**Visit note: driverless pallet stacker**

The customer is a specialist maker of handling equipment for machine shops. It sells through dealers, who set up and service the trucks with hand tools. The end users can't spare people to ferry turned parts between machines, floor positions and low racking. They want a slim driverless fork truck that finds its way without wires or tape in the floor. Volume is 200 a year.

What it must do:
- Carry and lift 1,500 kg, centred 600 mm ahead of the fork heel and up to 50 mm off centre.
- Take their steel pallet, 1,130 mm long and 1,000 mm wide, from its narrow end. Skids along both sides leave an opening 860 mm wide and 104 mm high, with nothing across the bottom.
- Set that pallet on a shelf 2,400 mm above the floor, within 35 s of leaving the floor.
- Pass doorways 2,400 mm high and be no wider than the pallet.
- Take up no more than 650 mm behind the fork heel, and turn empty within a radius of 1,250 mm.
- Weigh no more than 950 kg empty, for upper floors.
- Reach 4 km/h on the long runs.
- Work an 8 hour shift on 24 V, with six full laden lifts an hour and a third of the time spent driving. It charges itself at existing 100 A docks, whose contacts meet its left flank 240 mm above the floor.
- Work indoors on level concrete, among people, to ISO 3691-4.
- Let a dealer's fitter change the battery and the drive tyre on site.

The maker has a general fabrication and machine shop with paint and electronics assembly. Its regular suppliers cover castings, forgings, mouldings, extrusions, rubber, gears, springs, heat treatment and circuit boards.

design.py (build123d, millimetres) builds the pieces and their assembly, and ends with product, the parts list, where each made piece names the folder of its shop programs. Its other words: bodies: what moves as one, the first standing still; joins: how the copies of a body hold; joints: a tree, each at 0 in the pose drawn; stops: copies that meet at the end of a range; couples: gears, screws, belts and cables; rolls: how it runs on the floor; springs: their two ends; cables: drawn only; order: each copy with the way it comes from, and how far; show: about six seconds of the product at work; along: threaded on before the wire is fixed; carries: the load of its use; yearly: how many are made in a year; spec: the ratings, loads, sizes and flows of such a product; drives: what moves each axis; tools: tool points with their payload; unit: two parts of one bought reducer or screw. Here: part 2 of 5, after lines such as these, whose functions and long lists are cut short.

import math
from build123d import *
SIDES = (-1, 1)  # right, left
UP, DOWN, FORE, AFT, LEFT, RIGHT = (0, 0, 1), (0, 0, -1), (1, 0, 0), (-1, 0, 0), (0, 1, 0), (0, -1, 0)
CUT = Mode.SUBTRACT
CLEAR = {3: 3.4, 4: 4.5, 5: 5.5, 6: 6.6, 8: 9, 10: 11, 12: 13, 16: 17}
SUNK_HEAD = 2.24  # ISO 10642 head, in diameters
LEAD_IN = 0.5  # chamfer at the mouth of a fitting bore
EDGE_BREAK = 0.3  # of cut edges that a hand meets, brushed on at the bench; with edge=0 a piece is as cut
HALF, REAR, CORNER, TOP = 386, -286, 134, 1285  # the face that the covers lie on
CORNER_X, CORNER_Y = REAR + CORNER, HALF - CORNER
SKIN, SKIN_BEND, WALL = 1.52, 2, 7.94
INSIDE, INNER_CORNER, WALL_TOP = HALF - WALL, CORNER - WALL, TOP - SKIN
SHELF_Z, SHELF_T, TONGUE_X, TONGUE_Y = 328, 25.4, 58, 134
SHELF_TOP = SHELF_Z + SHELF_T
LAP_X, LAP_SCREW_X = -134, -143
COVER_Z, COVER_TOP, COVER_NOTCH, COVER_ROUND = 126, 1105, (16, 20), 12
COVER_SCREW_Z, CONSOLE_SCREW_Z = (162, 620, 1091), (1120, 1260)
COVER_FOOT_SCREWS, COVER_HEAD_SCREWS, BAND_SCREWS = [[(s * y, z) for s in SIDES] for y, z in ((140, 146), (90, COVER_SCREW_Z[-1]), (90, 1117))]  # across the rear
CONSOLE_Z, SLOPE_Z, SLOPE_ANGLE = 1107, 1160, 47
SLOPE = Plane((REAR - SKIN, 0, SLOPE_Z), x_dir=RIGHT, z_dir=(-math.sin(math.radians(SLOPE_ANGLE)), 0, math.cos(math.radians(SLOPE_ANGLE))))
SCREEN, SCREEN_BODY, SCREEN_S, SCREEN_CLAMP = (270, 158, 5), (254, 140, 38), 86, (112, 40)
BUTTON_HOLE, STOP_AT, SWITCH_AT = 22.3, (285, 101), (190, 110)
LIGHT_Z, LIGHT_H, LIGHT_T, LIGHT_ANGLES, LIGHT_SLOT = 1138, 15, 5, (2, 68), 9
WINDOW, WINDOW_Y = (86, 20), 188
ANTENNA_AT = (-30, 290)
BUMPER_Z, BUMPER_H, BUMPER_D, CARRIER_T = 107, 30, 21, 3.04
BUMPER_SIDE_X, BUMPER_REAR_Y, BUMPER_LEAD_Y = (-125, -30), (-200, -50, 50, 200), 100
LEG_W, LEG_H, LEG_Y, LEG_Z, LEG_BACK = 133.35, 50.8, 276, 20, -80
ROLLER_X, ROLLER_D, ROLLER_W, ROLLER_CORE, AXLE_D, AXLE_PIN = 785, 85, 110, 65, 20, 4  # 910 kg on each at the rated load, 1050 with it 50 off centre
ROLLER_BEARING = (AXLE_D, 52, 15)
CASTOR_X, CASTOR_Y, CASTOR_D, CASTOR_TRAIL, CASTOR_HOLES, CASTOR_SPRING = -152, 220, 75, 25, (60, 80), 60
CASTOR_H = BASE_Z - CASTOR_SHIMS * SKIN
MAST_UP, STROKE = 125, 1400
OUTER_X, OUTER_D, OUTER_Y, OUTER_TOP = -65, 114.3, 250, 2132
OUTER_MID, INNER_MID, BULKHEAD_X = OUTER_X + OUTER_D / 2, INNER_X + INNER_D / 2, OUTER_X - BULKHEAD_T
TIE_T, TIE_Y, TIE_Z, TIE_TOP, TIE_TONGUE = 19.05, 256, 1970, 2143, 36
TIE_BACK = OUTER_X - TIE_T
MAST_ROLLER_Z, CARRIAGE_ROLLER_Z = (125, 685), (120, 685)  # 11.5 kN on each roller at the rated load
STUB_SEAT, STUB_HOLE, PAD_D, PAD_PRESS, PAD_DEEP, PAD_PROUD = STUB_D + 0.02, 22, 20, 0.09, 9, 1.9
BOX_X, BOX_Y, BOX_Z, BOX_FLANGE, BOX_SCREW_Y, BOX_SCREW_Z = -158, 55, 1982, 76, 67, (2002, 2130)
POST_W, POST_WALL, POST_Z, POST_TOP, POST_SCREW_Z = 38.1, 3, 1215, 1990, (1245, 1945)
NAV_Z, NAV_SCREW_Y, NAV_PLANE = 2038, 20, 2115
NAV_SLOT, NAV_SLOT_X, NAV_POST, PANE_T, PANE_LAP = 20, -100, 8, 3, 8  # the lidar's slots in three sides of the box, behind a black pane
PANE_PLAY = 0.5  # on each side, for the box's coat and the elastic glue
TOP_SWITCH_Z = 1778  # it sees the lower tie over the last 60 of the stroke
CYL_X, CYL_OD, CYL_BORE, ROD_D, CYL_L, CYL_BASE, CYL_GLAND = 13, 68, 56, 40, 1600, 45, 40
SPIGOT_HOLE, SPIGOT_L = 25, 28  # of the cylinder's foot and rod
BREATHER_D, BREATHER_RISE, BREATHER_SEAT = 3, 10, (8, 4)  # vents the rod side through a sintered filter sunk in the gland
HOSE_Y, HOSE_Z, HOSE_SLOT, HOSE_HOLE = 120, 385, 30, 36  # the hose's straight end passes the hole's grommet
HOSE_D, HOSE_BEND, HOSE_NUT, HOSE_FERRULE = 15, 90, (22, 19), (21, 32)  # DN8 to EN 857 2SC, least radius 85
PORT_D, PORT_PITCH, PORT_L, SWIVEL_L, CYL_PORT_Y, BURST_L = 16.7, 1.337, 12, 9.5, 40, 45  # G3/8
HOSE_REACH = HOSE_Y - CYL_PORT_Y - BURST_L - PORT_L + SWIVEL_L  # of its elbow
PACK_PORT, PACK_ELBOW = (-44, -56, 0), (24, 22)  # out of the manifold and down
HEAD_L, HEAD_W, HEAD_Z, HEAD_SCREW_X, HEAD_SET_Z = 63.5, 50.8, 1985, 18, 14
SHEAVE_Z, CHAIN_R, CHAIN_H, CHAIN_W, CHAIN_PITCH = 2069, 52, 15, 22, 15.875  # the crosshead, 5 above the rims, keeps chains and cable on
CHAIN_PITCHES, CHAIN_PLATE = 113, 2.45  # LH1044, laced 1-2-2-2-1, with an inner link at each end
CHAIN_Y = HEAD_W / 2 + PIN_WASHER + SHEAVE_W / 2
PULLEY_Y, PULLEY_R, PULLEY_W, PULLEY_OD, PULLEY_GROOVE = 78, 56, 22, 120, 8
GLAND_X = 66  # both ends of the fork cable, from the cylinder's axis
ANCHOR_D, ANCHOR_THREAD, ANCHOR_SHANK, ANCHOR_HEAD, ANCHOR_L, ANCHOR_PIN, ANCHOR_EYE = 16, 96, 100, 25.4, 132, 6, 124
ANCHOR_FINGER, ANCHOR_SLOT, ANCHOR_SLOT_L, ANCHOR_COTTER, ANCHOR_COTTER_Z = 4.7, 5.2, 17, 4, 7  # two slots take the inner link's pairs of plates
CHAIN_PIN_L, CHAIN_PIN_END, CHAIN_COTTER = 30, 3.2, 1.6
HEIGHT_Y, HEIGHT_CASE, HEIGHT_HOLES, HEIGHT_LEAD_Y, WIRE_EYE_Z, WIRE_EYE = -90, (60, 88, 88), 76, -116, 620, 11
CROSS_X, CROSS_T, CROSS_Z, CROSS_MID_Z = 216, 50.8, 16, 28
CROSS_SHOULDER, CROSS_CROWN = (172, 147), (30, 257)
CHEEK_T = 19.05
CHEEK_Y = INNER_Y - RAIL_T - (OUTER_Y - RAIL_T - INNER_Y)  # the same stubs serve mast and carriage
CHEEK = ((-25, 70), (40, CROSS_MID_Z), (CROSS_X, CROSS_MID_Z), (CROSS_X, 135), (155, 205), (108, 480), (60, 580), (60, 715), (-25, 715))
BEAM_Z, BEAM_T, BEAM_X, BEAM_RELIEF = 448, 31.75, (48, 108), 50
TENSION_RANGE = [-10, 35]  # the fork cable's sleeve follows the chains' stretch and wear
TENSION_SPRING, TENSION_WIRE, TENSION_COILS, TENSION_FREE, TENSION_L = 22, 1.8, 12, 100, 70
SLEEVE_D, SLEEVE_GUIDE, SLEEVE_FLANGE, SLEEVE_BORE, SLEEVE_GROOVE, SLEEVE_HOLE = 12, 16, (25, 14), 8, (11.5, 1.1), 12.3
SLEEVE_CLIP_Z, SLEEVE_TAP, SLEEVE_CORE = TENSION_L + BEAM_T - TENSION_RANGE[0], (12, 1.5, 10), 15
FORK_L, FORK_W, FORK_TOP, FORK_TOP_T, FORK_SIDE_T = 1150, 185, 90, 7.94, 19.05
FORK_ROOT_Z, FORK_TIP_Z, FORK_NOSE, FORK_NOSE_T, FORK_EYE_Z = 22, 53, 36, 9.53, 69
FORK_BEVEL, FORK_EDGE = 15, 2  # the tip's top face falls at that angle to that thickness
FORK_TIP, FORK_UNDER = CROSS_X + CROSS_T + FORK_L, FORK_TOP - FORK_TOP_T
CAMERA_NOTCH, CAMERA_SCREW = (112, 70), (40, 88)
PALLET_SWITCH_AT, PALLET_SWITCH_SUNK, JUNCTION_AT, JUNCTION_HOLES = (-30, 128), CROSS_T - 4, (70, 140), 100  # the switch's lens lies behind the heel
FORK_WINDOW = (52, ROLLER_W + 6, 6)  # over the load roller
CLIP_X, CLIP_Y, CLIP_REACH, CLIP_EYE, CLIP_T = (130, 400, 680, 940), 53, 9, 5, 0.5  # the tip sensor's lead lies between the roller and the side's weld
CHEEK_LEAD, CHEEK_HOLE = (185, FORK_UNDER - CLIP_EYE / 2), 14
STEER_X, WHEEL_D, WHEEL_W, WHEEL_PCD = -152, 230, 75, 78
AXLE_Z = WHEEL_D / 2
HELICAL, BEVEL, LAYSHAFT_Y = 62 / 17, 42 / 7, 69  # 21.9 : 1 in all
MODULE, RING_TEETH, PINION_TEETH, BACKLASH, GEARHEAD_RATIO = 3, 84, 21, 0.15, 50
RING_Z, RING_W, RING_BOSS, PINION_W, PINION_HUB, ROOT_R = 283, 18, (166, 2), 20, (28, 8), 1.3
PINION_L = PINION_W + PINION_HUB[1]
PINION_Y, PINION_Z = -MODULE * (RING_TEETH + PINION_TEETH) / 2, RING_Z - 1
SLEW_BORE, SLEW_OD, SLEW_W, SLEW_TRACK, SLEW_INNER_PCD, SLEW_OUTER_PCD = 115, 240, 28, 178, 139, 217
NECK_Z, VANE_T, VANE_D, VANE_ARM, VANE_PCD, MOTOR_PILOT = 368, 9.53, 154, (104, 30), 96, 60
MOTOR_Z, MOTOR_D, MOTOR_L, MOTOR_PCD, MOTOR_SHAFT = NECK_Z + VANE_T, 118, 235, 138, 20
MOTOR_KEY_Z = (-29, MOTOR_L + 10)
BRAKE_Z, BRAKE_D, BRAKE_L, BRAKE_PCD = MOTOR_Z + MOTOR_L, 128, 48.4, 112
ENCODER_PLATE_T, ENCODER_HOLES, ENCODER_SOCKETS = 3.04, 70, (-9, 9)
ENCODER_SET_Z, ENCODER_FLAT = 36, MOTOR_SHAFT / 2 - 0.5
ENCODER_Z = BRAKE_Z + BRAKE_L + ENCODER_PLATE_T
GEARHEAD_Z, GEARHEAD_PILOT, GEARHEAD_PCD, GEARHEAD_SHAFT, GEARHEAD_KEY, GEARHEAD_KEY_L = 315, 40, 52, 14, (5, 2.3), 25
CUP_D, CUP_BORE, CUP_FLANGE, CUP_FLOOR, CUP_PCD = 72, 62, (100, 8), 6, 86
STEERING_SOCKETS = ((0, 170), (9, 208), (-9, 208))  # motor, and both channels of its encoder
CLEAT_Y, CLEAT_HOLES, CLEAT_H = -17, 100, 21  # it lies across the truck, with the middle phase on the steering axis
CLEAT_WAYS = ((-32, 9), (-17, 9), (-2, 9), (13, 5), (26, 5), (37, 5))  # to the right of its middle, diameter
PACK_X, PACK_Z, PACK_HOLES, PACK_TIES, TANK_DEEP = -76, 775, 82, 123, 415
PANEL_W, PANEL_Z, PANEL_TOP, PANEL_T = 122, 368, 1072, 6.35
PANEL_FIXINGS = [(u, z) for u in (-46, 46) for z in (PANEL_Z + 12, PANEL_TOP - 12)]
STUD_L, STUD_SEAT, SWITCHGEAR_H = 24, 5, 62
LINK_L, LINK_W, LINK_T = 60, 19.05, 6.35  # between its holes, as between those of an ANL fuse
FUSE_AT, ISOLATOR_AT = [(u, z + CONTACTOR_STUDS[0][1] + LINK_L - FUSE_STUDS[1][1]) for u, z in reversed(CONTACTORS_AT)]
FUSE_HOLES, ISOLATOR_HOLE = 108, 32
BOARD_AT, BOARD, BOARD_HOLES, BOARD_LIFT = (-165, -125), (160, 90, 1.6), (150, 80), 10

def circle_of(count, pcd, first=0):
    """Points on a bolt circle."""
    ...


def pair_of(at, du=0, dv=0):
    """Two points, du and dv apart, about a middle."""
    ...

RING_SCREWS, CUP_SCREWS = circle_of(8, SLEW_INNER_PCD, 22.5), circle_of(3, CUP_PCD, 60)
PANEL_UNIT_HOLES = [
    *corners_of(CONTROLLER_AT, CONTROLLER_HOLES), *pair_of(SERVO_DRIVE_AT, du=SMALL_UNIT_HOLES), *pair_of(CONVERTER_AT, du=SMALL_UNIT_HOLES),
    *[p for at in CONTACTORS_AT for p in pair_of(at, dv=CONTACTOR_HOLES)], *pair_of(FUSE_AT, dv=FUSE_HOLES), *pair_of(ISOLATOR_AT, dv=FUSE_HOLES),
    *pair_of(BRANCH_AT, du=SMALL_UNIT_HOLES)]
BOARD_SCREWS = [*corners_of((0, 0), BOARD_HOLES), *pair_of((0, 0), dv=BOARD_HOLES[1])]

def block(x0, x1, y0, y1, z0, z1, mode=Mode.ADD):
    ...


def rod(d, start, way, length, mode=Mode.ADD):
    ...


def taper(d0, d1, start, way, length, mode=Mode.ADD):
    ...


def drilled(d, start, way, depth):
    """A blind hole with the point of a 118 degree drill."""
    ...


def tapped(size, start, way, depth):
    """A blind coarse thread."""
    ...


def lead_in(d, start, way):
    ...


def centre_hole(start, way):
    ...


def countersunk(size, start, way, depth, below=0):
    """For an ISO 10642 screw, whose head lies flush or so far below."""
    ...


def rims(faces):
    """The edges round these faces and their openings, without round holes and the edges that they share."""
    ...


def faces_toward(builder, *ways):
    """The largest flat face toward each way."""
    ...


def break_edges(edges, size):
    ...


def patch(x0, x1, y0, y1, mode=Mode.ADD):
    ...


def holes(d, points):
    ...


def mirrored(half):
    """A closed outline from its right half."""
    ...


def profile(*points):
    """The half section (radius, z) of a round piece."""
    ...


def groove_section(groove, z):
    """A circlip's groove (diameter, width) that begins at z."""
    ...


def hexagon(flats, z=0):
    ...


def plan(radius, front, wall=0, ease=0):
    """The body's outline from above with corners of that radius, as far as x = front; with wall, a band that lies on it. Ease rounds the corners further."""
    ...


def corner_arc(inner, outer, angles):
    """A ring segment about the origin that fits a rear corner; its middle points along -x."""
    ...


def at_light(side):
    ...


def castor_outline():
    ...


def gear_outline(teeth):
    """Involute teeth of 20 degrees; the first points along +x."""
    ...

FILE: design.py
def make_chain_anchor():
    r, head = ANCHOR_D / 2, ANCHOR_HEAD / 2
    with BuildPart() as anchor:
        revolve(profile((0, 0), (r - 1.5, 0), (r, 1.5), (r, ANCHOR_SHANK), (head, ANCHOR_SHANK + head - r), (head, ANCHOR_L), (0, ANCHOR_L)))
        for side in SIDES:
            block(-head, head, side * ANCHOR_FINGER / 2, side * (ANCHOR_FINGER / 2 + ANCHOR_SLOT), ANCHOR_L - ANCHOR_SLOT_L, ANCHOR_L, CUT)
        rod(ANCHOR_PIN + 0.1, (0, -head, ANCHOR_EYE), LEFT, ANCHOR_HEAD, CUT)
        rod(ANCHOR_COTTER, (-r, 0, ANCHOR_COTTER_Z), FORE, ANCHOR_D, CUT)
        centre_hole((0, 0, 0), UP)
    return anchor.part


# Carriage: one MAG weldment; the cheeks are welded through, the forks with 8 mm fillets on both faces of the cross plate and 6 mm fillets inside.
# The fork roots bear 110 MPa at the rated load, a third of their yield stress.

def make_cross_plate(edge=EDGE_BREAK):
    outer, inner = LEG_Y + FORK_W / 2, LEG_Y - FORK_W / 2
    with BuildPart() as plate:
        with BuildSketch(Plane.YZ):
            Polygon(*mirrored([
                (CAMERA_NOTCH[0] / 2, CAMERA_NOTCH[1]), (CAMERA_NOTCH[0] / 2, CROSS_MID_Z),
                (inner, CROSS_MID_Z), (inner, FORK_TOP), (outer, FORK_TOP), (outer, CROSS_Z),  # the fork passes through
                (HALF, CROSS_Z), (HALF, CROSS_SHOULDER[1]), CROSS_SHOULDER, CROSS_CROWN]), align=None)
            holes(18, [PALLET_SWITCH_AT])  # M18 x 1
        extrude(amount=CROSS_T)
        corners = plate.edges().filter_by(Axis.X).filter_by(lambda e: e.center().Z < CROSS_MID_Z + 1 or abs(e.center().Y) > outer + 1)
        break_edges([*rims(faces_toward(plate, FORE, AFT)), *corners], edge)
        for y, z in pair_of((0, CAMERA_SCREW[1]), du=2 * CAMERA_SCREW[0]) + pair_of(JUNCTION_AT, du=JUNCTION_HOLES):
            tapped(5, (0, y, z), FORE, 12)
    return plate.part


def make_carriage_cheek(edge=EDGE_BREAK):
    with BuildPart() as cheek:
        with BuildSketch(Plane.XZ):
            Polygon(*CHEEK, align=None)
            holes(STUB_HOLE, [(INNER_MID, z) for z in CARRIAGE_ROLLER_Z])
            holes(CHEEK_HOLE, [CHEEK_LEAD])
            holes(6, [(CYL_X, WIRE_EYE_Z)])  # eye of the height sensor
        extrude(amount=CHEEK_T / 2, both=True)
        break_edges(rims(faces_toward(cheek, LEFT, RIGHT)), edge)
    return cheek.part


def make_chain_beam(edge=EDGE_BREAK):
    """The origin lies on the cylinder's axis."""
    with BuildPart() as beam:
        with BuildSketch():
            patch(BEAM_X[0] - CYL_X, BEAM_X[1] - CYL_X, CHEEK_T - CHEEK_Y, CHEEK_Y - CHEEK_T)
            holes(2 * BEAM_RELIEF, [(0, 0)])
            holes(CLEAR[ANCHOR_D], pair_of((CHAIN_R, 0), dv=2 * CHAIN_Y))
            holes(SLEEVE_HOLE, [(GLAND_X, PULLEY_Y)])
        extrude(amount=BEAM_T)
        break_edges(rims(faces_toward(beam, UP, DOWN)), edge)
    return beam.part


def sleeve_outline():
    """(radius, z) from the upper end to the flange, on which the spring sits at z = 0."""
    r, guide, top = SLEEVE_D / 2, TENSION_L - TENSION_RANGE[1], SLEEVE_CLIP_Z + SLEEVE_GROOVE[1] + 3
    return [(r - 0.5, top), (r, top - 0.5), (r, guide), (SLEEVE_GUIDE / 2, guide), (SLEEVE_GUIDE / 2, 0), (SLEEVE_FLANGE[0] / 2, 0), (SLEEVE_FLANGE[0] / 2, -SLEEVE_FLANGE[1])]


def make_tension_sleeve():
    """Slides in the chain beam; the fork cable runs through it to a gland in its lower end."""
    outline = sleeve_outline()
    with BuildPart() as sleeve:
        revolve(profile((SLEEVE_BORE / 2, outline[0][1]), *outline, (SLEEVE_BORE / 2, -SLEEVE_FLANGE[1])))
        revolve(groove_section(SLEEVE_GROOVE, SLEEVE_CLIP_Z), mode=CUT)
        drilled(SLEEVE_TAP[0] - SLEEVE_TAP[1], (0, 0, -SLEEVE_FLANGE[1]), UP, SLEEVE_CORE)
        rod(SLEEVE_TAP[0], (0, 0, -SLEEVE_FLANGE[1]), UP, SLEEVE_TAP[2], CUT)  # M12 x 1.5
    return sleeve.part


def make_tension_spring():
    """It keeps 20 to 70 N in the fork cable."""
    return ring(TENSION_SPRING - 2 * TENSION_WIRE, TENSION_SPRING, TENSION_L)


def make_fork_top(edge=EDGE_BREAK):
    tip = CROSS_T + FORK_L
    with BuildPart() as top:
        with BuildSketch() as outline:
            patch(0, tip, -FORK_W / 2, FORK_W / 2)
            fillet(outline.vertices().group_by(Axis.X)[-1], 20)
            with Locations((ROLLER_X - CROSS_X, 0)):
                RectangleRounded(*FORK_WINDOW, mode=CUT)
            holes(4, [(x, -CLIP_Y) for x in CLIP_X])
        extrude(amount=FORK_TOP_T)
        split(bisect_by=Plane((tip, 0, FORK_EDGE), z_dir=Vector(UP).rotate(Axis.Y, FORK_BEVEL)), keep=Keep.BOTTOM)
        break_edges(rims(faces_toward(top, UP, Vector(UP).rotate(Axis.Y, FORK_BEVEL), DOWN)), edge)
    return top.part


def make_fork_side(edge=EDGE_BREAK):
    end = CROSS_T + FORK_L - 20
    with BuildPart() as side:
        with BuildSketch(Plane.XZ):
            Polygon((0, FORK_ROOT_Z), (CROSS_T, FORK_ROOT_Z), (end - 30, FORK_TIP_Z), (end, FORK_UNDER - 12), (end, FORK_UNDER), (0, FORK_UNDER), align=None)
        extrude(amount=FORK_SIDE_T / 2, both=True)
        break_edges(rims(faces_toward(side, LEFT, RIGHT)).filter_by_position(Axis.Z, 0, FORK_UNDER - 1), edge)
    return side.part


def make_fork_nose():
    """Closes the fork's tip; tapped M12 x 1 for its sensor."""
    half = FORK_W / 2 - FORK_SIDE_T
    with BuildPart() as nose:
        with BuildSketch(Plane.YZ):
            patch(-half, half, 2 * FORK_EYE_Z - FORK_UNDER, FORK_UNDER)
            holes(12, [(0, FORK_EYE_Z)])
        extrude(amount=-FORK_NOSE_T)
    return nose.part


# Steering

def make_ring_gear():
    with BuildPart() as gear:
        extrude(gear_outline(RING_TEETH), RING_W)
        rod(RING_BOSS[0], (0, 0, RING_W), UP, RING_BOSS[1])  # touches the bearing's inner ring only
        Hole(SLEW_BORE / 2)
        chamfer(gear.edges().filter_by(GeomType.CIRCLE).filter_by(lambda e: abs(e.radius - SLEW_BORE / 2) < 0.01).sort_by(Axis.Z)[0], 1)
        with Locations(*RING_SCREWS):
            Hole(CLEAR[8] / 2)
    return gear.part


def make_steering_pinion():
    with BuildPart() as pinion:
        extrude(gear_outline(PINION_TEETH), PINION_W)
        rod(PINION_HUB[0], (0, 0, PINION_W), UP, PINION_HUB[1])
        Hole(GEARHEAD_SHAFT / 2)
        lead_in(GEARHEAD_SHAFT, (0, 0, PINION_L), DOWN)
        block(0, GEARHEAD_SHAFT / 2 + GEARHEAD_KEY[1], -GEARHEAD_KEY[0] / 2, GEARHEAD_KEY[0] / 2, 0, PINION_L, CUT)  # DIN 6885 keyway
    return pinion.part


def make_motor_cup():
    """Hangs the steering gearhead through the shelf; the origin lies under its flange."""
    floor, r, pilot = GEARHEAD_Z - SHELF_TOP, (CUP_D - 0.05) / 2, (GEARHEAD_PILOT + 0.03) / 2
    with BuildPart() as cup:
        revolve(profile((pilot + LEAD_IN, floor), (pilot, floor - LEAD_IN), (pilot, floor - CUP_FLOOR), (r - 1, floor - CUP_FLOOR), (r, floor - CUP_FLOOR + 1), (r, 0), (CUP_FLANGE[0] / 2, 0),
                        (CUP_FLANGE[0] / 2, CUP_FLANGE[1]), (CUP_BORE / 2 + 1, CUP_FLANGE[1]), (CUP_BORE / 2, CUP_FLANGE[1] - 1), (CUP_BORE / 2, floor)))
        with Locations(*CUP_SCREWS):
            Hole(CLEAR[6] / 2)
        with Locations(*circle_of(4, GEARHEAD_PCD, 45)):
            Hole(CLEAR[5] / 2)
    return cup.part


def make_steering_vane():
    """Carries the traction motor on the gearbox's neck; its arm meets the limit switches and stops."""
    with BuildPart() as vane:
        with BuildSketch():
            Circle(VANE_D / 2)
            patch(-VANE_ARM[0], 0, -VANE_ARM[1] / 2, VANE_ARM[1] / 2)
            holes(MOTOR_PILOT + 0.6, [(0, 0)])
            holes(8, circle_of(4, MOTOR_PCD, 45))
        extrude(amount=VANE_T)
        for x, y in circle_of(6, VANE_PCD):
            countersunk(6, (x, y, VANE_T), DOWN, VANE_T)
    return vane.part


def make_encoder_plate():
    with BuildPart() as plate:
        with BuildSketch():
            Circle(BRAKE_D / 2)
            holes(30, [(0, 0)])
            holes(CLEAR[6], circle_of(3, BRAKE_PCD, 90))
            holes(3, circle_of(2, ENCODER_HOLES))
        extrude(amount=ENCODER_PLATE_T)
    return plate.part


# Covers

def outside_of(cover):
    """The faces of a rolled cover that look outward."""
    return cover.faces().filter_by(lambda f: abs(f.normal_at().Z) < 0.01 and (f.center() - Vector(CORNER_X, math.copysign(CORNER_Y, f.center().Y))).dot(f.normal_at()) > CORNER + SKIN - 0.1)


def lap_holes(heights, rear, base):
    """Screw holes in both laps and the rear of a cover whose lower edge lies at base."""
    for z in heights:
        rod(CLEAR[5] + 0.5, (LAP_SCREW_X, -HALF - SKIN, z - base), LEFT, 2 * (HALF + SKIN), CUT)
    for y, z in rear:
        rod(CLEAR[5] + 0.5, (REAR, y, z - base), AFT, SKIN, CUT)


def make_cover(edge=EDGE_BREAK):
    with BuildPart() as cover:
        extrude(plan(CORNER, LAP_X, SKIN), COVER_TOP - COVER_Z)
        block(LAP_X - COVER_NOTCH[0], LAP_X, -HALF - SKIN, HALF + SKIN, 0, COVER_NOTCH[1], CUT)
        fillet(cover.edges().filter_by(Axis.Y).group_by(Axis.Z)[-1].group_by(Axis.X)[-1], COVER_ROUND)
        lap_holes(COVER_SCREW_Z, COVER_FOOT_SCREWS + COVER_HEAD_SCREWS, COVER_Z)
        break_edges(rims(outside_of(cover)), edge)
    return cover.part


def make_console_band(edge=EDGE_BREAK):
    """Rolled like the cover; its upper edge follows the panel's slope."""
    with BuildPart() as under_panel:
        extrude(plan(CORNER + SKIN, LAP_X), WALL_TOP - CONSOLE_Z - 0.3)
        split(bisect_by=Plane(SLOPE.origin - Vector(0, 0, CONSOLE_Z + 0.3), z_dir=SLOPE.z_dir), keep=Keep.BOTTOM)
    outside = under_panel.faces().filter_by(lambda f: abs(f.normal_at().Z) < 0.01 and f.normal_at().X < 0.5)
    with BuildPart() as band:
        thicken(outside, amount=-SKIN)
        for side in SIDES:
            with BuildSketch(Pos(0, 0, -CONSOLE_Z) * at_light(side)):
                add(corner_arc(CORNER - 1, CORNER + SKIN + 1, (LIGHT_ANGLES[0] + 2, LIGHT_ANGLES[1] - 2)))
            extrude(amount=LIGHT_SLOT / 2, both=True, mode=CUT)
        with BuildSketch(Plane.YZ.offset(REAR)):
            with Locations(*pair_of((0, LIGHT_Z - CONSOLE_Z), du=2 * WINDOW_Y)):
                RectangleRounded(*WINDOW, 2)
        extrude(amount=-SKIN, mode=CUT)
        lap_holes(CONSOLE_SCREW_Z, BAND_SCREWS, CONSOLE_Z)
        break_edges(rims(outside_of(band)), edge)
    return band.part


def make_console_panel(edge=EDGE_BREAK):
    """The slope and the top, with one bend between them. The origin lies on the floor, under the body's front."""
    angle, half, radius = math.radians(SLOPE_ANGLE), HALF + SKIN, CORNER + SKIN
    ridge = (WALL_TOP - SLOPE_Z) / math.sin(angle)  # up the slope to the bend
    flat = ridge - SKIN_BEND * math.tan(angle / 2) - 6
    at = lambda s, n: (SLOPE.from_local_coords((0, s, n)).X, SLOPE.from_local_coords((0, s, n)).Z)
    middle = half - math.sqrt(radius**2 - (radius - flat * math.cos(angle)) ** 2)  # of each corner's ellipse
    with BuildPart() as panel:
        with BuildSketch(Plane.XZ) as section:
            Polygon(at(0, 0), at(ridge, 0), (0, WALL_TOP), (0, TOP), at(ridge + SKIN * math.tan(angle / 2), SKIN), at(0, SKIN), align=None)
            fillet(section.vertices().sort_by_distance((*at(ridge, 0), 0))[0], SKIN_BEND)
            fillet(section.vertices().group_by(Axis.Y)[-1].sort_by(Axis.X)[0], SKIN_BEND + SKIN)
        extrude(amount=half, both=True)
        with BuildSketch(SLOPE):
            for side in SIDES:
                patch(side * middle, side * (half + 5), -5, flat)
                with Locations((side * middle, radius / math.cos(angle))):
                    Ellipse(radius, radius / math.cos(angle), mode=CUT)
            with Locations((0, SCREEN_S)):
                RectangleRounded(SCREEN_BODY[0] + 2, SCREEN_BODY[1] + 2, 2)
            with Locations(*[(side * u, s) for side in SIDES for u, s in (STOP_AT, SWITCH_AT)]):
                Circle(BUTTON_HOLE / 2)
        extrude(amount=SKIN + 1, both=True, mode=CUT)
        with BuildSketch(Plane.XY.offset(WALL_TOP)):
            patch(OUTER_X - 1, 1, -OUTER_Y - 1, OUTER_Y + 1)  # round the mast
            patch(TIE_BACK - POST_W - 1, 0, -POST_W / 2 - 1, POST_W / 2 + 1)
            with Locations(ANTENNA_AT):
                Circle(12.5 / 2)
        extrude(amount=SKIN, mode=CUT)
        bend = panel.faces().filter_by(GeomType.CYLINDER).filter_by(lambda f: f.normal_at().Z > math.cos(angle)).sort_by(SortBy.AREA)[-1]
        break_edges(rims([*faces_toward(panel, SLOPE.z_dir, UP), bend]), edge)
        inner_bend = panel.faces().filter_by(GeomType.CYLINDER).filter_by(lambda f: f.normal_at().Z < -math.cos(angle)).sort_by(SortBy.AREA)[-1]
        break_edges(rims([*faces_toward(panel, -SLOPE.z_dir, DOWN), inner_bend]), edge)
    return panel.part


def make_light_lens():
    with BuildPart() as lens:
        extrude(corner_arc(CORNER + SKIN, CORNER + SKIN + LIGHT_T, LIGHT_ANGLES), LIGHT_H / 2, both=True)
    return lens.part


def make_bumper_carrier():
    with BuildPart() as carrier:
        extrude(plan(CORNER, 0, CARRIER_T), BUMPER_H / 2, both=True)
        for x in BUMPER_SIDE_X:
            rod(CLEAR[5] + 0.5, (x, -HALF - CARRIER_T, 0), LEFT, 2 * (HALF + CARRIER_T), CUT)
        for y in BUMPER_REAR_Y:
            rod(CLEAR[5] + 0.5, (REAR, y, 0), AFT, CARRIER_T, CUT)
        rod(18, (REAR, BUMPER_LEAD_Y, 0), AFT, CARRIER_T, CUT)  # clears the grommet
    return carrier.part


def make_sensor_box(edge=EDGE_BREAK):
    """A hat section; the origin lies on the top tie's back."""
    back = BOX_X - TIE_BACK
    with BuildPart() as box:
        with BuildSketch() as section:
            patch(back, 0, -BOX_Y, BOX_Y)
            patch(-SKIN, 0, -BOX_FLANGE, BOX_FLANGE)
            patch(back + SKIN, 0, SKIN - BOX_Y, BOX_Y - SKIN, CUT)
            for x, y, radius in ((back, BOX_Y, SKIN_BEND + SKIN), (back + SKIN, BOX_Y - SKIN, SKIN_BEND), (-SKIN, BOX_Y, SKIN_BEND), (0, BOX_Y - SKIN, SKIN_BEND + SKIN)):
                fillet([section.vertices().sort_by_distance((x, side * y, 0))[0] for side in SIDES], radius)
        extrude(amount=TIE_TOP - BOX_Z)
        flange_ends = box.faces().group_by(Axis.Y)
        break_edges(rims([*box.faces().filter_by(Axis.Z), *flange_ends[0], *flange_ends[-1]]), edge)
        for side in SIDES:
            for z in BOX_SCREW_Z:
                rod(CLEAR[5], (0, side * BOX_SCREW_Y, z - BOX_Z), AFT, SKIN, CUT)
        slot = [NAV_PLANE + side * NAV_SLOT / 2 - BOX_Z for side in SIDES]
        block(back, back + SKIN, NAV_POST - BOX_Y, BOX_Y - NAV_POST, *slot, CUT)
        block(back + NAV_POST, NAV_SLOT_X - TIE_BACK, -BOX_Y, BOX_Y, *slot, CUT)
        break_edges([e for face in box.faces() for opening in face.inner_wires() for e in opening.edges() if not e.is_closed], edge)
    return box.part


def make_box_pane():
    """Black to the eye and clear to the lidar; it lies behind the box's slots. The origin lies on the top tie's back."""
    back, half, front = BOX_X - TIE_BACK + SKIN, BOX_Y - SKIN - PANE_PLAY, NAV_SLOT_X - TIE_BACK + PANE_LAP
    with BuildPart() as pane:
        with BuildSketch() as section:
            patch(back, front, -half, half)
            patch(back + PANE_T, front, PANE_T - half, half - PANE_T, CUT)
            fillet(section.vertices().group_by(Axis.X)[1], PANE_T)
            fillet(section.vertices().group_by(Axis.X)[0], 2 * PANE_T)
        extrude(amount=NAV_SLOT / 2 + PANE_LAP, both=True)
    return pane.part


def box_end():
    with BuildSketch() as outline:
        patch(BOX_X - TIE_BACK + SKIN, 0, SKIN - BOX_Y, BOX_Y - SKIN)
        fillet(outline.vertices().group_by(Axis.X)[0], SKIN_BEND)
    return outline.sketch


def make_box_lid():
    with BuildPart() as lid:
        extrude(box_end(), SKIN)
    return lid.part


def make_box_floor():
    with BuildPart() as floor:
        with BuildSketch():
            add(box_end())
            patch(-POST_W - 1, 0, -POST_W / 2 - 1, POST_W / 2 + 1, CUT)
        extrude(amount=SKIN)
    return floor.part


def make_sensor_post():
    """Duct for the leads of the sensor box and of the top switch."""
    with BuildPart() as post:
        with BuildSketch():
            RectangleRounded(POST_W, POST_W, POST_WALL + 1)
            RectangleRounded(POST_W - 2 * POST_WALL, POST_W - 2 * POST_WALL, 1, mode=CUT)
        extrude(amount=POST_TOP - POST_Z)
        for z in POST_SCREW_Z:
            rod(CLEAR[6], (POST_W / 2, 0, z - POST_Z), AFT, POST_WALL, CUT)
            rod(12, (-POST_W / 2, 0, z - POST_Z), FORE, POST_WALL, CUT)  # the screw's head passes
        rod(18, (POST_W / 2, 0, TOP_SWITCH_Z - POST_Z), AFT, POST_WALL, CUT)  # M18 x 1
    return post.part


# Electrics

def make_electrical_panel():
    """Lies flat on the front plate, which takes the controllers' heat."""
    with BuildPart() as panel:
        with BuildSketch():
            with Locations((0, (PANEL_Z + PANEL_TOP) / 2)):
                RectangleRounded(PANEL_W, PANEL_TOP - PANEL_Z, 5)
            holes(CLEAR[5], PANEL_FIXINGS)
            holes(5, PANEL_UNIT_HOLES)
            holes(ISOLATOR_HOLE, [ISOLATOR_AT])
        extrude(amount=-PANEL_T)
    return panel.part


def make_copper_link():
    """Joins two neighbouring studs of fuse, isolator and main contactor."""
    with BuildPart() as link:
        block(-(LINK_L + LINK_W) / 2, (LINK_L + LINK_W) / 2, -LINK_W / 2, LINK_W / 2, 0, LINK_T)
        with Locations(*pair_of((0, 0), du=LINK_L)):
            Hole(CLEAR[8] / 2)
    return link.part


def make_vehicle_board():
    with BuildPart() as board:
        with BuildSketch():
            Rectangle(*BOARD[:2])
            holes(3.2, BOARD_SCREWS)
        extrude(amount=BOARD[2])
    return board.part


# Standard parts

def cap_screw(d, length):
    head, key = {3: (5.5, 2.5), 4: (7, 3), 5: (8.5, 4), 6: (10, 5), 8: (13, 6), 10: (16, 8)}[d]
    with BuildPart() as screw:
        rod(d, (0, 0, 0), DOWN, length)
        rod(head, (0, 0, 0), UP, d)
        extrude(hexagon(key, d), -0.55 * d, mode=CUT)
    return screw.part


def button_screw(d, length):
    head, high, key = 1.9 * d, 0.55 * d, 0.6 * d
    with BuildPart() as screw:
        with BuildSketch(Plane.XZ):
            with BuildLine():
                Polyline((0.4 * d, high), (0, high), (0, -length), (d / 2, -length), (d / 2, 0), (head / 2, 0), (head / 2, 0.4))
                RadiusArc((head / 2, 0.4), (0.4 * d, high), -d)
            make_face()
        revolve()
        extrude(hexagon(key, high), -0.7 * high, mode=CUT)
    return screw.part


def sunk_screw(d, length):
    with BuildPart() as screw:
        revolve(profile((0, 0), (SUNK_HEAD * d / 2, 0), (d / 2, (1 - SUNK_HEAD) * d / 2), (d / 2, -length), (0, -length)))
        extrude(hexagon({5: 3, 6: 4, 10: 6, 12: 8}[d]), -0.4 * d, mode=CUT)
    return screw.part


def set_screw(d, length):
    with BuildPart() as screw:
        rod(d, (0, 0, 0), DOWN, length)
        extrude(hexagon(d / 2), -d / 2, mode=CUT)
    return screw.part


def hex_nut(d, flats, high):
    with BuildPart() as nut:
        extrude(hexagon(flats), high)
        Hole(d / 2)
    return nut.part


def ring(bore, outside, width):
    with BuildPart() as washer:
        rod(outside, (0, 0, 0), UP, width)
        Hole(bore / 2)
    return washer.part


def race(bore, outside, width, inner):
    """One ring of a sealed bearing; its balls or rollers are drawn as a ridge on the inner one."""
    r, w = (bore + outside) / 4, width
    track = [(r, 0), (r, 0.3 * w), (r + 0.15 * w, 0.5 * w), (r, 0.7 * w), (r, w)]
    with BuildPart() as bearing:
        revolve(profile((bore / 2, w), (bore / 2, 0), *track) if inner else profile((outside / 2, w), (outside / 2, 0), *[(u + 0.05, v) for u, v in track]))
    return bearing.part


def circlip(groove, thick, width, lug, lug_width, gap, hole):
    """DIN 471, as it sits on its groove's floor."""
    inner, across = groove / 2, (gap + lug_width) / 2
    with BuildPart() as clip:
        with BuildSketch() as flat:
            with Locations((0, 0.2 * width)):
                Circle(inner + 0.8 * width)
            with Locations(*pair_of((0, -0.6 * inner), du=2 * across)):
                Rectangle(lug_width, inner + lug, align=(Align.CENTER, Align.MAX))
            Circle(inner + lug, mode=Mode.INTERSECT)
            Circle(inner, mode=CUT)
            patch(-gap / 2, gap / 2, -inner - 2 * lug, 0, CUT)
            fillet(flat.vertices(), 0.15 * width)
            holes(hole, pair_of((0, -math.sqrt((inner + lug - hole) ** 2 - across**2)), du=2 * across))
        extrude(amount=thick)
    return clip.part


def parallel_key(width, length):
    with BuildPart() as key:
        with BuildSketch():
            SlotOverall(length, width)
        extrude(amount=width)
        chamfer(key.faces().sort_by(Axis.Z)[0].edges() + key.faces().sort_by(Axis.Z)[-1].edges(), 0.3)
    return key.part


def key_floor(shaft, width, z):
    """The floor of a keyseat on the +x side of a shaft."""
    return Plane((shaft / 2 - 0.6 * width, 0, z), x_dir=UP, z_dir=FORE)


def keyseat(shaft, width, length, z):
    with BuildSketch(key_floor(shaft, width, z)) as seat:
        SlotOverall(length, width - 0.03)  # P9
    return seat.sketch


def make_spring_pin():
    with BuildPart() as pin:
        rod(AXLE_PIN, (0, 0, 0), DOWN, 40)
        Hole(0.3 * AXLE_PIN)
        block(-0.3, 0.3, -AXLE_PIN, 0, -40, 0, CUT)
    return pin.part


def split_pin(hole, through, length):
    """As fitted: the eye stands on z = 0, and the legs are spread behind a pin of that diameter."""
    d = 0.9 * hole
    with BuildPart() as pin:
        rod(d, (0, 0, d), DOWN, through + 1.5 * d)
        rod(2 * d, (0, -0.4 * d, d), LEFT, 0.8 * d)
        rod(d, (0, -d, 1.1 * d), LEFT, 2 * d, CUT)
        for side in SIDES:
            rod(0.6 * d, (0, 0, -through - 0.3 * d), Vector(DOWN).rotate(Axis.Y, side * 60), length - through)
    return pin.part


def make_standoff():
    with BuildPart() as standoff:
        rod(6.49, (0, 0, 0), UP, BOARD_LIFT)
        chamfer(standoff.edges().filter_by(GeomType.CIRCLE), 0.44)
        with BuildSketch():
            RegularPolygon(5.5 / 2, 6, major_radius=False, rotation=30)
        extrude(amount=BOARD_LIFT, mode=Mode.INTERSECT)
        rod(3, (0, 0, BOARD_LIFT), DOWN, 6, CUT)
        rod(2.35, (0, 0, 0), DOWN, 0.75)  # undercut
        rod(3, (0, 0, -0.75), DOWN, 5.25)
        chamfer(standoff.edges().group_by(Axis.Z)[0], 0.3)
    return standoff.part


def grommet(hole, panel):
    r = hole / 2
    with BuildPart() as rubber:
        revolve(profile((r - 2.8, -2), (r + 0.5, -2), (r + 2, 0), (r, 0), (r, panel), (r + 4, panel), (r + 4, panel + 2), (r - 2.8, panel + 2)))
    return rubber.part


def make_cable_clip():
    """The origin lies under its screw."""
    eye = (CLIP_REACH, -5, CLIP_EYE / 2)
    with BuildPart() as clip:
        block(-5, CLIP_REACH, -5, 5, 0, CLIP_T)
        rod(CLIP_EYE, eye, LEFT, 10)
        rod(CLIP_EYE - 2 * CLIP_T + 0.05, eye, LEFT, 10, CUT)
        rod(CLEAR[4], (0, 0, 0), UP, CLIP_T, CUT)
    return clip.part


def make_gland():
    with BuildPart() as gland:
        extrude(hexagon(15), 4)
        rod(12, (0, 0, -8), UP, 14)
        extrude(hexagon(15, 6), 11)
        taper(15, 12, (0, 0, 17), UP, 5)
        Hole(7.2 / 2)
    return gland.part


def make_cleat():
    with BuildPart() as cleat:
        block(-CLEAT_HOLES / 2 - 8, CLEAT_HOLES / 2 + 8, -8, 8, 0, CLEAT_H)
        for x, d in CLEAT_WAYS:
            rod(d + 0.1, (x, -8, CLEAT_H / 2), LEFT, 16, CUT)
        with Locations(*pair_of((0, 0), du=CLEAT_HOLES)):
            Hole(CLEAR[4] / 2)
    return cleat.part


def make_wire_eye():
    with BuildPart() as eye:
        rod(6, (0, 0, 0), DOWN, 10)
        rod(12, (0, 0, 0), UP, 4)
        rod(16, (0, -2.5, 10), LEFT, 5)
        rod(8, (0, -2.5, WIRE_EYE), LEFT, 5, CUT)
    return eye.part


# Bought wheels

def make_roller_core():
    _, seat, width = ROLLER_BEARING
    with BuildPart() as core:
        Cylinder(ROLLER_CORE / 2, ROLLER_W)
        Hole(seat / 2 - 4)
        for side in SIDES:
            rod(seat - 0.015, (0, 0, side * ROLLER_W / 2), (0, 0, -side), width, CUT)
    return core.part


def tyre(outside, inside, width):
    with BuildPart() as tread:
        Cylinder(outside / 2, width)
        fillet(tread.edges().filter_by(GeomType.CIRCLE), outside / 40)
        Hole(inside / 2)
    return tread.part


def make_castor_plate():
    """Its top lies at z = 0; the spring's housing and the swivel's race hang below."""
    with BuildPart() as plate:
        extrude(castor_outline(), -6)
        rod(70, (0, 0, -6), DOWN, CASTOR_SPRING - 6)
        rod(24, (0, 0, -CASTOR_SPRING), DOWN, 9)
        rod(34, (0, 0, -CASTOR_SPRING - 9), DOWN, 3)  # king pin's head
    return plate.part


def make_castor_fork():
    """The origin lies on the swivel's race."""
    axle = CASTOR_D / 2 - CASTOR_H + CASTOR_SPRING
    with BuildPart() as fork:
        rod(68, (0, 0, 0), DOWN, 8.9)
        with BuildSketch(Plane.XZ):
            Polygon((24, -3), (-30, -3), (-CASTOR_TRAIL - 13, axle), (-CASTOR_TRAIL + 13, axle - 4), (24, -14), align=None)
            with Locations((-CASTOR_TRAIL, axle)):
                Circle(14)
        extrude(amount=29, both=True)
        block(-60, 60, -24, 24, -CASTOR_H, -8.9, CUT)
        Hole(24.1 / 2)
        rod(12, (-CASTOR_TRAIL, -29, axle), LEFT, 58)
        rod(19, (-CASTOR_TRAIL, -29, axle), RIGHT, 4)
        rod(19, (-CASTOR_TRAIL, 29, axle), LEFT, 4)
    return fork.part


def make_castor_wheel():
    with BuildPart() as wheel:
        add(tyre(CASTOR_D, 30, 44))
        Cylinder(15, 47.6)
        Hole(12.05 / 2)
    return wheel.part


# Bought drive unit; its origin lies on the floor, under the steering axis

def make_wheel_rim():
    with BuildPart() as rim:
        Cylinder(95, WHEEL_W)
        Hole(85)
        rod(172, (0, 0, 20), UP, 10)
        Hole(25)
        with Locations(*circle_of(5, WHEEL_PCD)):
            Hole(CLEAR[10] / 2)
    return rim.part

def make_gearbox_case():
    with BuildPart() as case:
        rod(164, (0, 0, 238), UP, RING_Z - 238)
        rod(120, (0, LAYSHAFT_Y, 238), UP, 41)
        rod(SLEW_BORE - 0.04, (0, 0, RING_Z), UP, NECK_Z - RING_Z)
        chamfer(case.edges().group_by(Axis.Z)[-1], 1)
        with BuildSketch(Plane.XY.offset(AXLE_Z)):
            with Locations((0, 73)):
                RectangleRounded(96, 58, 12)
        extrude(amount=238 - AXLE_Z)
        rod(144, (0, 44, AXLE_Z), LEFT, 52)
        taper(144, 132, (0, 96, AXLE_Z), LEFT, 6)
        rod(74, (0, 102, AXLE_Z), LEFT, 15)
        for x in (-24, 24):  # ribs
            block(x - 4, x + 4, 100, 114, AXLE_Z + 20, 240)
        rod(MOTOR_PILOT, (0, 0, NECK_Z), DOWN, 5, CUT)
        rod(32.1, (0, 0, 244), UP, 114.2, CUT)
        rod(27, (0, 0, 244), UP, NECK_Z - 244, CUT)
        rod(112, (0, LAYSHAFT_Y, 244), UP, 19, CUT)  # oil room of the helical stage
        rod(25.1, (0, LAYSHAFT_Y, 150), UP, 124, CUT)
        rod(128, (0, 68, AXLE_Z), LEFT, 25, CUT)  # oil room of the bevel stage
        rod(62, (0, 44, AXLE_Z), LEFT, 67, CUT)
        for x, y in RING_SCREWS:
            rod(8, (x, y, RING_Z), DOWN, 18, CUT)
        for x, y in circle_of(6, VANE_PCD):
            rod(6, (x, y, NECK_Z), DOWN, 16, CUT)
    return case.part


def make_gearbox_input():
    """The helical pinion, drawn at its pitch circle, with a keyed socket for the motor."""
    with BuildPart() as pinion:
        rod(29.4, (0, 0, 244.2), UP, 20)
        rod(32, (0, 0, 264), UP, 94)
        rod(MOTOR_SHAFT, (0, 0, 358), DOWN, 23, CUT)
        block(0, MOTOR_SHAFT / 2 + 2.8, -3, 3, 335, 358, CUT)
    return pinion.part


def make_gearbox_layshaft():
    """Helical wheel and bevel pinion, drawn at their pitch faces."""
    with BuildPart() as shaft:
        revolve(profile((0, 157), (7, 157), (10, 175), (10, 182), (12.5, 182), (12.5, 245), (54, 245), (54, 262), (12.5, 262), (12.5, 273.8), (0, 273.8)))
    return shaft.part


def make_gearbox_output():
    """Wheel flange, axle and crown wheel, along z."""
    with BuildPart() as shaft:
        revolve(profile((0, 20), (24, 20), (24.98, 21), (24.98, 30), (52, 30), (52, 42), (20, 42), (20, 80), (42, 80), (42, 76.4), (60, 79.4), (60, 90), (20, 90), (20, 110), (0, 110)))
        for x, y in circle_of(5, WHEEL_PCD):
            rod(10, (x, y, 30), UP, 12, CUT)
    return shaft.part


def slewing_ring(inner):
    """One ring of the crossed roller bearing; the rollers are drawn as a ridge on the inner one."""
    r, h, c = SLEW_TRACK / 2, 8, SLEW_W / 2
    track = [(r, 0), (r, c - h), (r + h, c), (r, c + h), (r, SLEW_W)]
    with BuildPart() as bearing:
        if inner:
            revolve(profile((SLEW_BORE / 2, SLEW_W), (SLEW_BORE / 2, 0), *track))
            with Locations(*[(x, y, SLEW_W) for x, y in RING_SCREWS]):
                CounterBoreHole(CLEAR[8] / 2, 7, 8.6)
        else:
            revolve(profile((SLEW_OD / 2 - 1, SLEW_W), (SLEW_OD / 2, SLEW_W - 1), (SLEW_OD / 2, 0), *[(u + 0.05, v) for u, v in track]))
            with Locations(*circle_of(6, SLEW_OUTER_PCD)):
                Hole(10 / 2)
    return bearing.part


def make_traction_stator():
    with BuildPart() as motor:
        rod(VANE_D, (0, 0, 0), UP, 12)
        rod(MOTOR_PILOT - 0.04, (0, 0, 0), DOWN, VANE_T + 4)
        rod(MOTOR_D, (0, 0, 0), UP, MOTOR_L)
        rod(BRAKE_D, (0, 0, MOTOR_L), DOWN, 14)  # the brake's disc rubs on this shield
        block(-102, -50, -40, 40, 140, 205)  # terminal box
        for y in (-25, 0, 25):
            rod(18, (-86, y, 205), UP, 16)
        rod(73, (0, 0, 30), UP, MOTOR_L - 60, CUT)
        Hole((MOTOR_SHAFT + 0.05) / 2)
        for x, y in circle_of(4, MOTOR_PCD, 45):
            rod(CLEAR[8], (x, y, 0), UP, 12, CUT)
        for x, y in circle_of(3, BRAKE_PCD, 90):
            rod(6, (x, y, MOTOR_L), DOWN, 12, CUT)
    return motor.part


def make_traction_rotor():
    with BuildPart() as rotor:
        rod(MOTOR_SHAFT, (0, 0, -41), UP, ENCODER_Z - MOTOR_Z + 84)
        rod(72, (0, 0, 30.2), UP, MOTOR_L - 60.4)
        for z in MOTOR_KEY_Z:
            extrude(keyseat(MOTOR_SHAFT, 6, 14, z), 6, mode=CUT)
        with Locations((ENCODER_FLAT, 0, ENCODER_Z - MOTOR_Z + ENCODER_SET_Z)):  # for the encoder's set screw
            Box(2, MOTOR_SHAFT, 8, align=(Align.MIN, Align.CENTER, Align.CENTER), mode=CUT)
    return rotor.part


def make_brake_body():
    """Coils, armatures, the sleeves of its three screws and the hand release."""
    with BuildPart() as brake:
        rod(BRAKE_D, (0, 0, 16.2), UP, BRAKE_L - 16.2)
        chamfer(brake.edges().group_by(Axis.Z)[-1], 1.3)
        rod(BRAKE_D - 1, (0, 0, 9), UP, 7.2)
        for x, y in circle_of(3, BRAKE_PCD, 90):
            rod(10, (x, y, 0), UP, 9)
            rod(6.4, (x, y, 0), UP, BRAKE_L, CUT)
        Hole(17.5)
        rod(10, (-44, -44, 30), (-1, -1, 0), 8)  # outlet of the lead
        block(-8, 8, BRAKE_D / 2 - 2, BRAKE_D / 2 + 10, 18, 32)
        rod(8, (0, BRAKE_D / 2 + 6, 32), UP, 60)  # lever
        rod(10, (0, BRAKE_D / 2 + 6, 72), UP, 30)
    return brake.part


def make_brake_disc():
    with BuildPart() as disc:
        rod(100, (0, 0, 0), UP, 9)
        rod(34, (0, 0, 0), UP, 20)
        Hole(MOTOR_SHAFT / 2)
        block(0, MOTOR_SHAFT / 2 + 2.8, -3, 3, 0, 20, CUT)
    return disc.part


def make_encoder():
    with BuildPart() as encoder:
        with BuildSketch():
            SlotOverall(ENCODER_HOLES + 10, 12)
            holes(CLEAR[3], circle_of(2, ENCODER_HOLES))
        extrude(amount=2)
        rod(58, (0, 0, 0), UP, 30)
        for x in ENCODER_SOCKETS:
            rod(14, (x, -22, 16), RIGHT, 19)
        Hole(28.05 / 2)
    return encoder.part


def make_encoder_hub():
    with BuildPart() as hub:
        rod(28, (0, 0, 1), UP, 30)
        rod(34, (0, 0, 30.2), UP, 11)
        Hole(MOTOR_SHAFT / 2)
        rod(4, (0, 0, ENCODER_SET_Z), FORE, 17, CUT)
    return hub.part


def make_gearhead_case():
    """The origin lies on its mounting face; the shaft points down."""
    with BuildPart() as case:
        rod(60, (0, 0, 0), UP, 70)
        rod(GEARHEAD_PILOT, (0, 0, 0), DOWN, 3)
        block(-30, 30, -30, 30, 70, 85)
        rod(48, (0, 0, 18), UP, 50, CUT)
        Hole(17.05 / 2)
        for x, y in circle_of(4, GEARHEAD_PCD, 45):
            rod(5, (x, y, 0), UP, 12, CUT)
    return case.part


def make_gearhead_output():
    shoulder = PINION_Z + PINION_L - GEARHEAD_Z
    with BuildPart() as shaft:
        rod(GEARHEAD_SHAFT, (0, 0, shoulder), DOWN, PINION_L - 0.5)
        rod(17, (0, 0, shoulder), UP, 18.2 - shoulder)
        rod(46, (0, 0, 18.2), UP, 21.8)  # planet carrier
        extrude(keyseat(GEARHEAD_SHAFT, GEARHEAD_KEY[0], GEARHEAD_KEY_L, shoulder - PINION_L / 2), GEARHEAD_KEY[0], mode=CUT)
        rod(5, (0, 0, shoulder - PINION_L), UP, 14, CUT)
    return shaft.part


def make_steering_stator():
    with BuildPart() as motor:
        block(-30, 30, -30, 30, 85, 195)
        chamfer(motor.edges().filter_by(Axis.Z), 6)
        rod(56, (0, 0, 195), UP, 26)  # absolute encoder
        for x, z in STEERING_SOCKETS:
            rod(15, (x, -20, z), RIGHT, 22)
        rod(33, (0, 0, 100), UP, 80, CUT)
        rod(12.05, (0, 0, 85), UP, 120, CUT)
    return motor.part


def make_steering_rotor():
    with BuildPart() as rotor:
        rod(12, (0, 0, 40.5), UP, 163)
        rod(32, (0, 0, 100.2), UP, 79.6)
    return rotor.part


# Bought hydraulics and chains

def make_cylinder_barrel():
    port, gland_d = HOSE_Z - SHELF_TOP, CYL_OD + 3
    annulus, breather = (CYL_BORE + ROD_D) / 4, CYL_L - CYL_GLAND + BREATHER_RISE
    with BuildPart() as barrel:
        rod(CYL_OD, (0, 0, 0), UP, CYL_L)
        rod(gland_d, (0, 0, CYL_L), DOWN, CYL_GLAND)  # gland with wiper, seal and guide rings
        rod(SPIGOT_HOLE - 0.2, (0, 0, 0), DOWN, SHELF_T - 1)
        chamfer(barrel.edges().group_by(Axis.Z)[0], 1)
        rod(28, (0, 0, port), LEFT, CYL_PORT_Y)
        rod(CYL_BORE, (0, 0, CYL_BASE), UP, CYL_L - CYL_BASE - CYL_GLAND, CUT)
        rod(ROD_D + 0.1, (0, 0, CYL_L), DOWN, CYL_GLAND, CUT)
        rod(PORT_D, (0, CYL_PORT_Y, port), RIGHT, PORT_L + 2, CUT)
        rod(9, (0, CYL_PORT_Y, port), RIGHT, CYL_PORT_Y + 4, CUT)
        rod(9, (0, 0, port), UP, CYL_BASE - port, CUT)
        rod(10, (0, 0, 1 - SHELF_T), UP, 22, CUT)
        rod(BREATHER_D, (-annulus, 0, CYL_L - CYL_GLAND), UP, BREATHER_RISE + BREATHER_D, CUT)
        rod(BREATHER_D, (-annulus, 0, breather), AFT, gland_d / 2 - annulus, CUT)
        rod(BREATHER_SEAT[0], (-gland_d / 2, 0, breather), FORE, BREATHER_SEAT[1], CUT)
    return barrel.part


def make_cylinder_rod():
    """The origin lies under the piston."""
    shoulder = HEAD_Z - SHELF_TOP - CYL_BASE
    with BuildPart() as ram:
        rod(CYL_BORE - 0.1, (0, 0, 0), UP, CYL_L - CYL_BASE - CYL_GLAND - STROKE)
        rod(ROD_D, (0, 0, 0), UP, shoulder)
        rod(SPIGOT_HOLE - 0.2, (0, 0, shoulder), UP, SPIGOT_L)
        chamfer(ram.edges().group_by(Axis.Z)[-1], 1)
    return ram.part


def make_burst_valve():
    """Screws into the cylinder's port along z; the hose's swivel nut goes on its other end."""
    with BuildPart() as valve:
        rod(PORT_D, (0, 0, -PORT_L), UP, BURST_L + 2 * PORT_L)
        extrude(hexagon(24), BURST_L)
        Hole(4)
    return valve.part


def make_pack_elbow():
    """Screws into the manifold along z and is aimed before its lock nut is drawn; its stud points along x."""
    out, down = PACK_ELBOW
    with BuildPart() as elbow:
        rod(PORT_D, (0, 0, -PORT_L), UP, PORT_L + out)
        extrude(hexagon(22), 8)
        block(-11, 11, -9.5, 9.5, out - 11, out + 11)
        rod(PORT_D, (0, 0, out), FORE, down + SWIVEL_L)
        rod(8, (0, 0, -PORT_L), UP, PORT_L + out + 4, CUT)
        rod(8, (0, 0, out), FORE, down + SWIVEL_L, CUT)
    return elbow.part


def swivel_nut():
    """Its rim lies on z = 0."""
    extrude(hexagon(HOSE_NUT[0]), HOSE_NUT[1])
    rod(PORT_D, (0, 0, 0), UP, SWIVEL_L, CUT)


def make_hose_elbow():
    """The hose's end at the cylinder: a swivel nut, a bent tube and a ferrule along x."""
    bend = HOSE_REACH - HOSE_NUT[1]
    with BuildPart() as end:
        swivel_nut()
        with BuildSketch(Plane.XY.offset(HOSE_NUT[1])):
            Circle(6)
            Circle(4, mode=CUT)
        revolve(axis=Axis((bend, 0, HOSE_NUT[1]), LEFT), revolution_arc=90)
        rod(HOSE_FERRULE[0], (bend, 0, HOSE_REACH), FORE, HOSE_FERRULE[1])
        rod(8, (0, 0, 0), UP, HOSE_NUT[1], CUT)
        rod(8, (bend, 0, HOSE_REACH), FORE, HOSE_FERRULE[1], CUT)
    return end.part


def make_hose_end():
    with BuildPart() as end:
        swivel_nut()
        rod(HOSE_FERRULE[0], (0, 0, HOSE_NUT[1]), UP, HOSE_FERRULE[1])
        Hole(4)
    return end.part


def make_pack_manifold():
    """With the gear pump under it; the origin lies in its middle."""
    with BuildPart() as manifold:
        block(-66, -WALL - PACK_X, -56, 56, -30, 30)
        block(-30, 30, -32, 32, -110, -30)
        rod(16, (0, 0, -110), DOWN, TANK_DEEP - 145)
        rod(50, (0, 0, 35 - TANK_DEEP), DOWN, 25)  # strainer
        rod(38, (-66, -26, 0), AFT, 70)  # proportional lowering valve
        rod(22, (-66, 26, 0), AFT, 58)  # pressure transmitter
        rod(PORT_D, PACK_PORT, LEFT, PORT_L + 2, CUT)
        for side in SIDES:
            rod(10, (-WALL - PACK_X, side * PACK_HOLES / 2, 0), AFT, 20, CUT)
            rod(CLEAR[6], (side * PACK_TIES / 2, 0, 30), DOWN, 60, CUT)
    return manifold.part


def make_pack_motor():
    with BuildPart() as motor:
        rod(112, (0, 0, 30), UP, 215)
        fillet(motor.edges().group_by(Axis.Z)[-1], 8)
        block(-66, 66, -10, 10, 30, 38)
        for side in SIDES:
            rod(10, (-20, side * 24, 245), UP, 16)  # terminals
            rod(CLEAR[6], (side * PACK_TIES / 2, 0, 30), UP, 8, CUT)
    return motor.part


def make_pack_tank():
    """It holds 3.8 litres between filler and strainer; the cylinder takes 3.45."""
    with BuildPart() as tank:
        block(-64, 64, -59, 59, -TANK_DEEP, -30)
        fillet(tank.edges().filter_by(Axis.Z), 12)
        rod(30, (-64, 0, -60), AFT, 24)  # filler and breather
        block(-60, 60, -55, 55, 4 - TANK_DEEP, -30, CUT)
        for side in SIDES:
            block(side * 55, side * 67, -8, 8, -48, -30)
            rod(6, (side * PACK_TIES / 2, 0, -30), DOWN, 15, CUT)
    return tank.part


def make_chain_end():
    """The first links of a leaf chain: inner, outer, inner. Its end pin lies at the origin, and the rest runs as a cable."""
    pair = (ANCHOR_FINGER + ANCHOR_SLOT) / 2  # the middle of the inner link's two plates
    inner = [(s * pair, 2 * CHAIN_PLATE) for s in SIDES]
    outer = [(0, 2 * CHAIN_PLATE), *[(s * (pair + 1.5 * CHAIN_PLATE + 0.05), CHAIN_PLATE) for s in SIDES]]
    with BuildPart() as chain:
        for link, plates in enumerate((inner, outer, inner)):
            for y, thick in plates:
                with BuildSketch(Plane.XZ.offset(y)):
                    with Locations((0, (link + 0.5) * CHAIN_PITCH)):
                        SlotCenterToCenter(CHAIN_PITCH, CHAIN_H, rotation=90)
                extrude(amount=thick / 2, both=True)
        for pin in (1, 2, 3):
            rod(ANCHOR_PIN, (0, -CHAIN_W / 2, pin * CHAIN_PITCH), LEFT, CHAIN_W)
        rod(ANCHOR_PIN + 0.05, (0, -CHAIN_W / 2, 0), LEFT, CHAIN_W, CUT)
    return chain.part


def make_chain_pin():
    """Its head bears on z = 0."""
    with BuildPart() as pin:
        rod(ANCHOR_PIN, (0, 0, 0), DOWN, CHAIN_PIN_L)
        rod(10, (0, 0, 0), UP, 2)
        chamfer(pin.edges().group_by(Axis.Z)[0] + pin.edges().group_by(Axis.Z)[-1], 0.8)
        rod(CHAIN_COTTER, (-ANCHOR_PIN, 0, CHAIN_PIN_END - CHAIN_PIN_L), FORE, 2 * ANCHOR_PIN, CUT)
    return pin.part


# Bought electrics; each stands on z = 0 of its own

def cased(size, foot, screw, fixings, studs=(), sockets=(), ear=3):
    """A unit in a case on a foot plate, with M8 studs and keyed sockets on its top."""
    with BuildPart() as unit:
        block(-size[0] / 2, size[0] / 2, -size[1] / 2, size[1] / 2, 0, size[2])
        fillet(unit.edges().filter_by(Axis.Z), 4)
        with BuildSketch():
            RectangleRounded(*foot, 4)
            holes(CLEAR[screw], fixings)
        extrude(amount=ear)
        for x, y in studs:
            rod(16, (x, y, size[2]), UP, STUD_SEAT)
            rod(8, (x, y, size[2]), UP, STUD_L)
        for x, y in sockets:
            block(x - 6, x + 6, y - 7, y + 7, size[2], size[2] + 6)
            block(x - 4.5, x + 4.5, y - 5.5, y + 5.5, size[2] + 4, size[2] + 6, CUT)
    return unit.part


CONTROLLER_STUDS = dict(zip(("B+", "B-", "U", "V", "W"), ((40, 55), (0, 55), (-40, 20), (-10, 10), (20, 0))))
CONTROLLER_SOCKETS, CONVERTER_SOCKETS = [(x, -50) for x in (-44, -22, 0, 22, 44)], [(-30, 14), (-10, 14), (10, 14), (-15, -14), (28, -14)]
DRIVE_SOCKETS = [(-32, -18), (-32, 18), (-10, 0), (10, -18), (32, -18), (10, 18), (32, 18)]
COMPUTER_SOCKETS = [(x, y) for x in (-12, 38) for y in (-60, -36, -12, 12, 36, 60)]
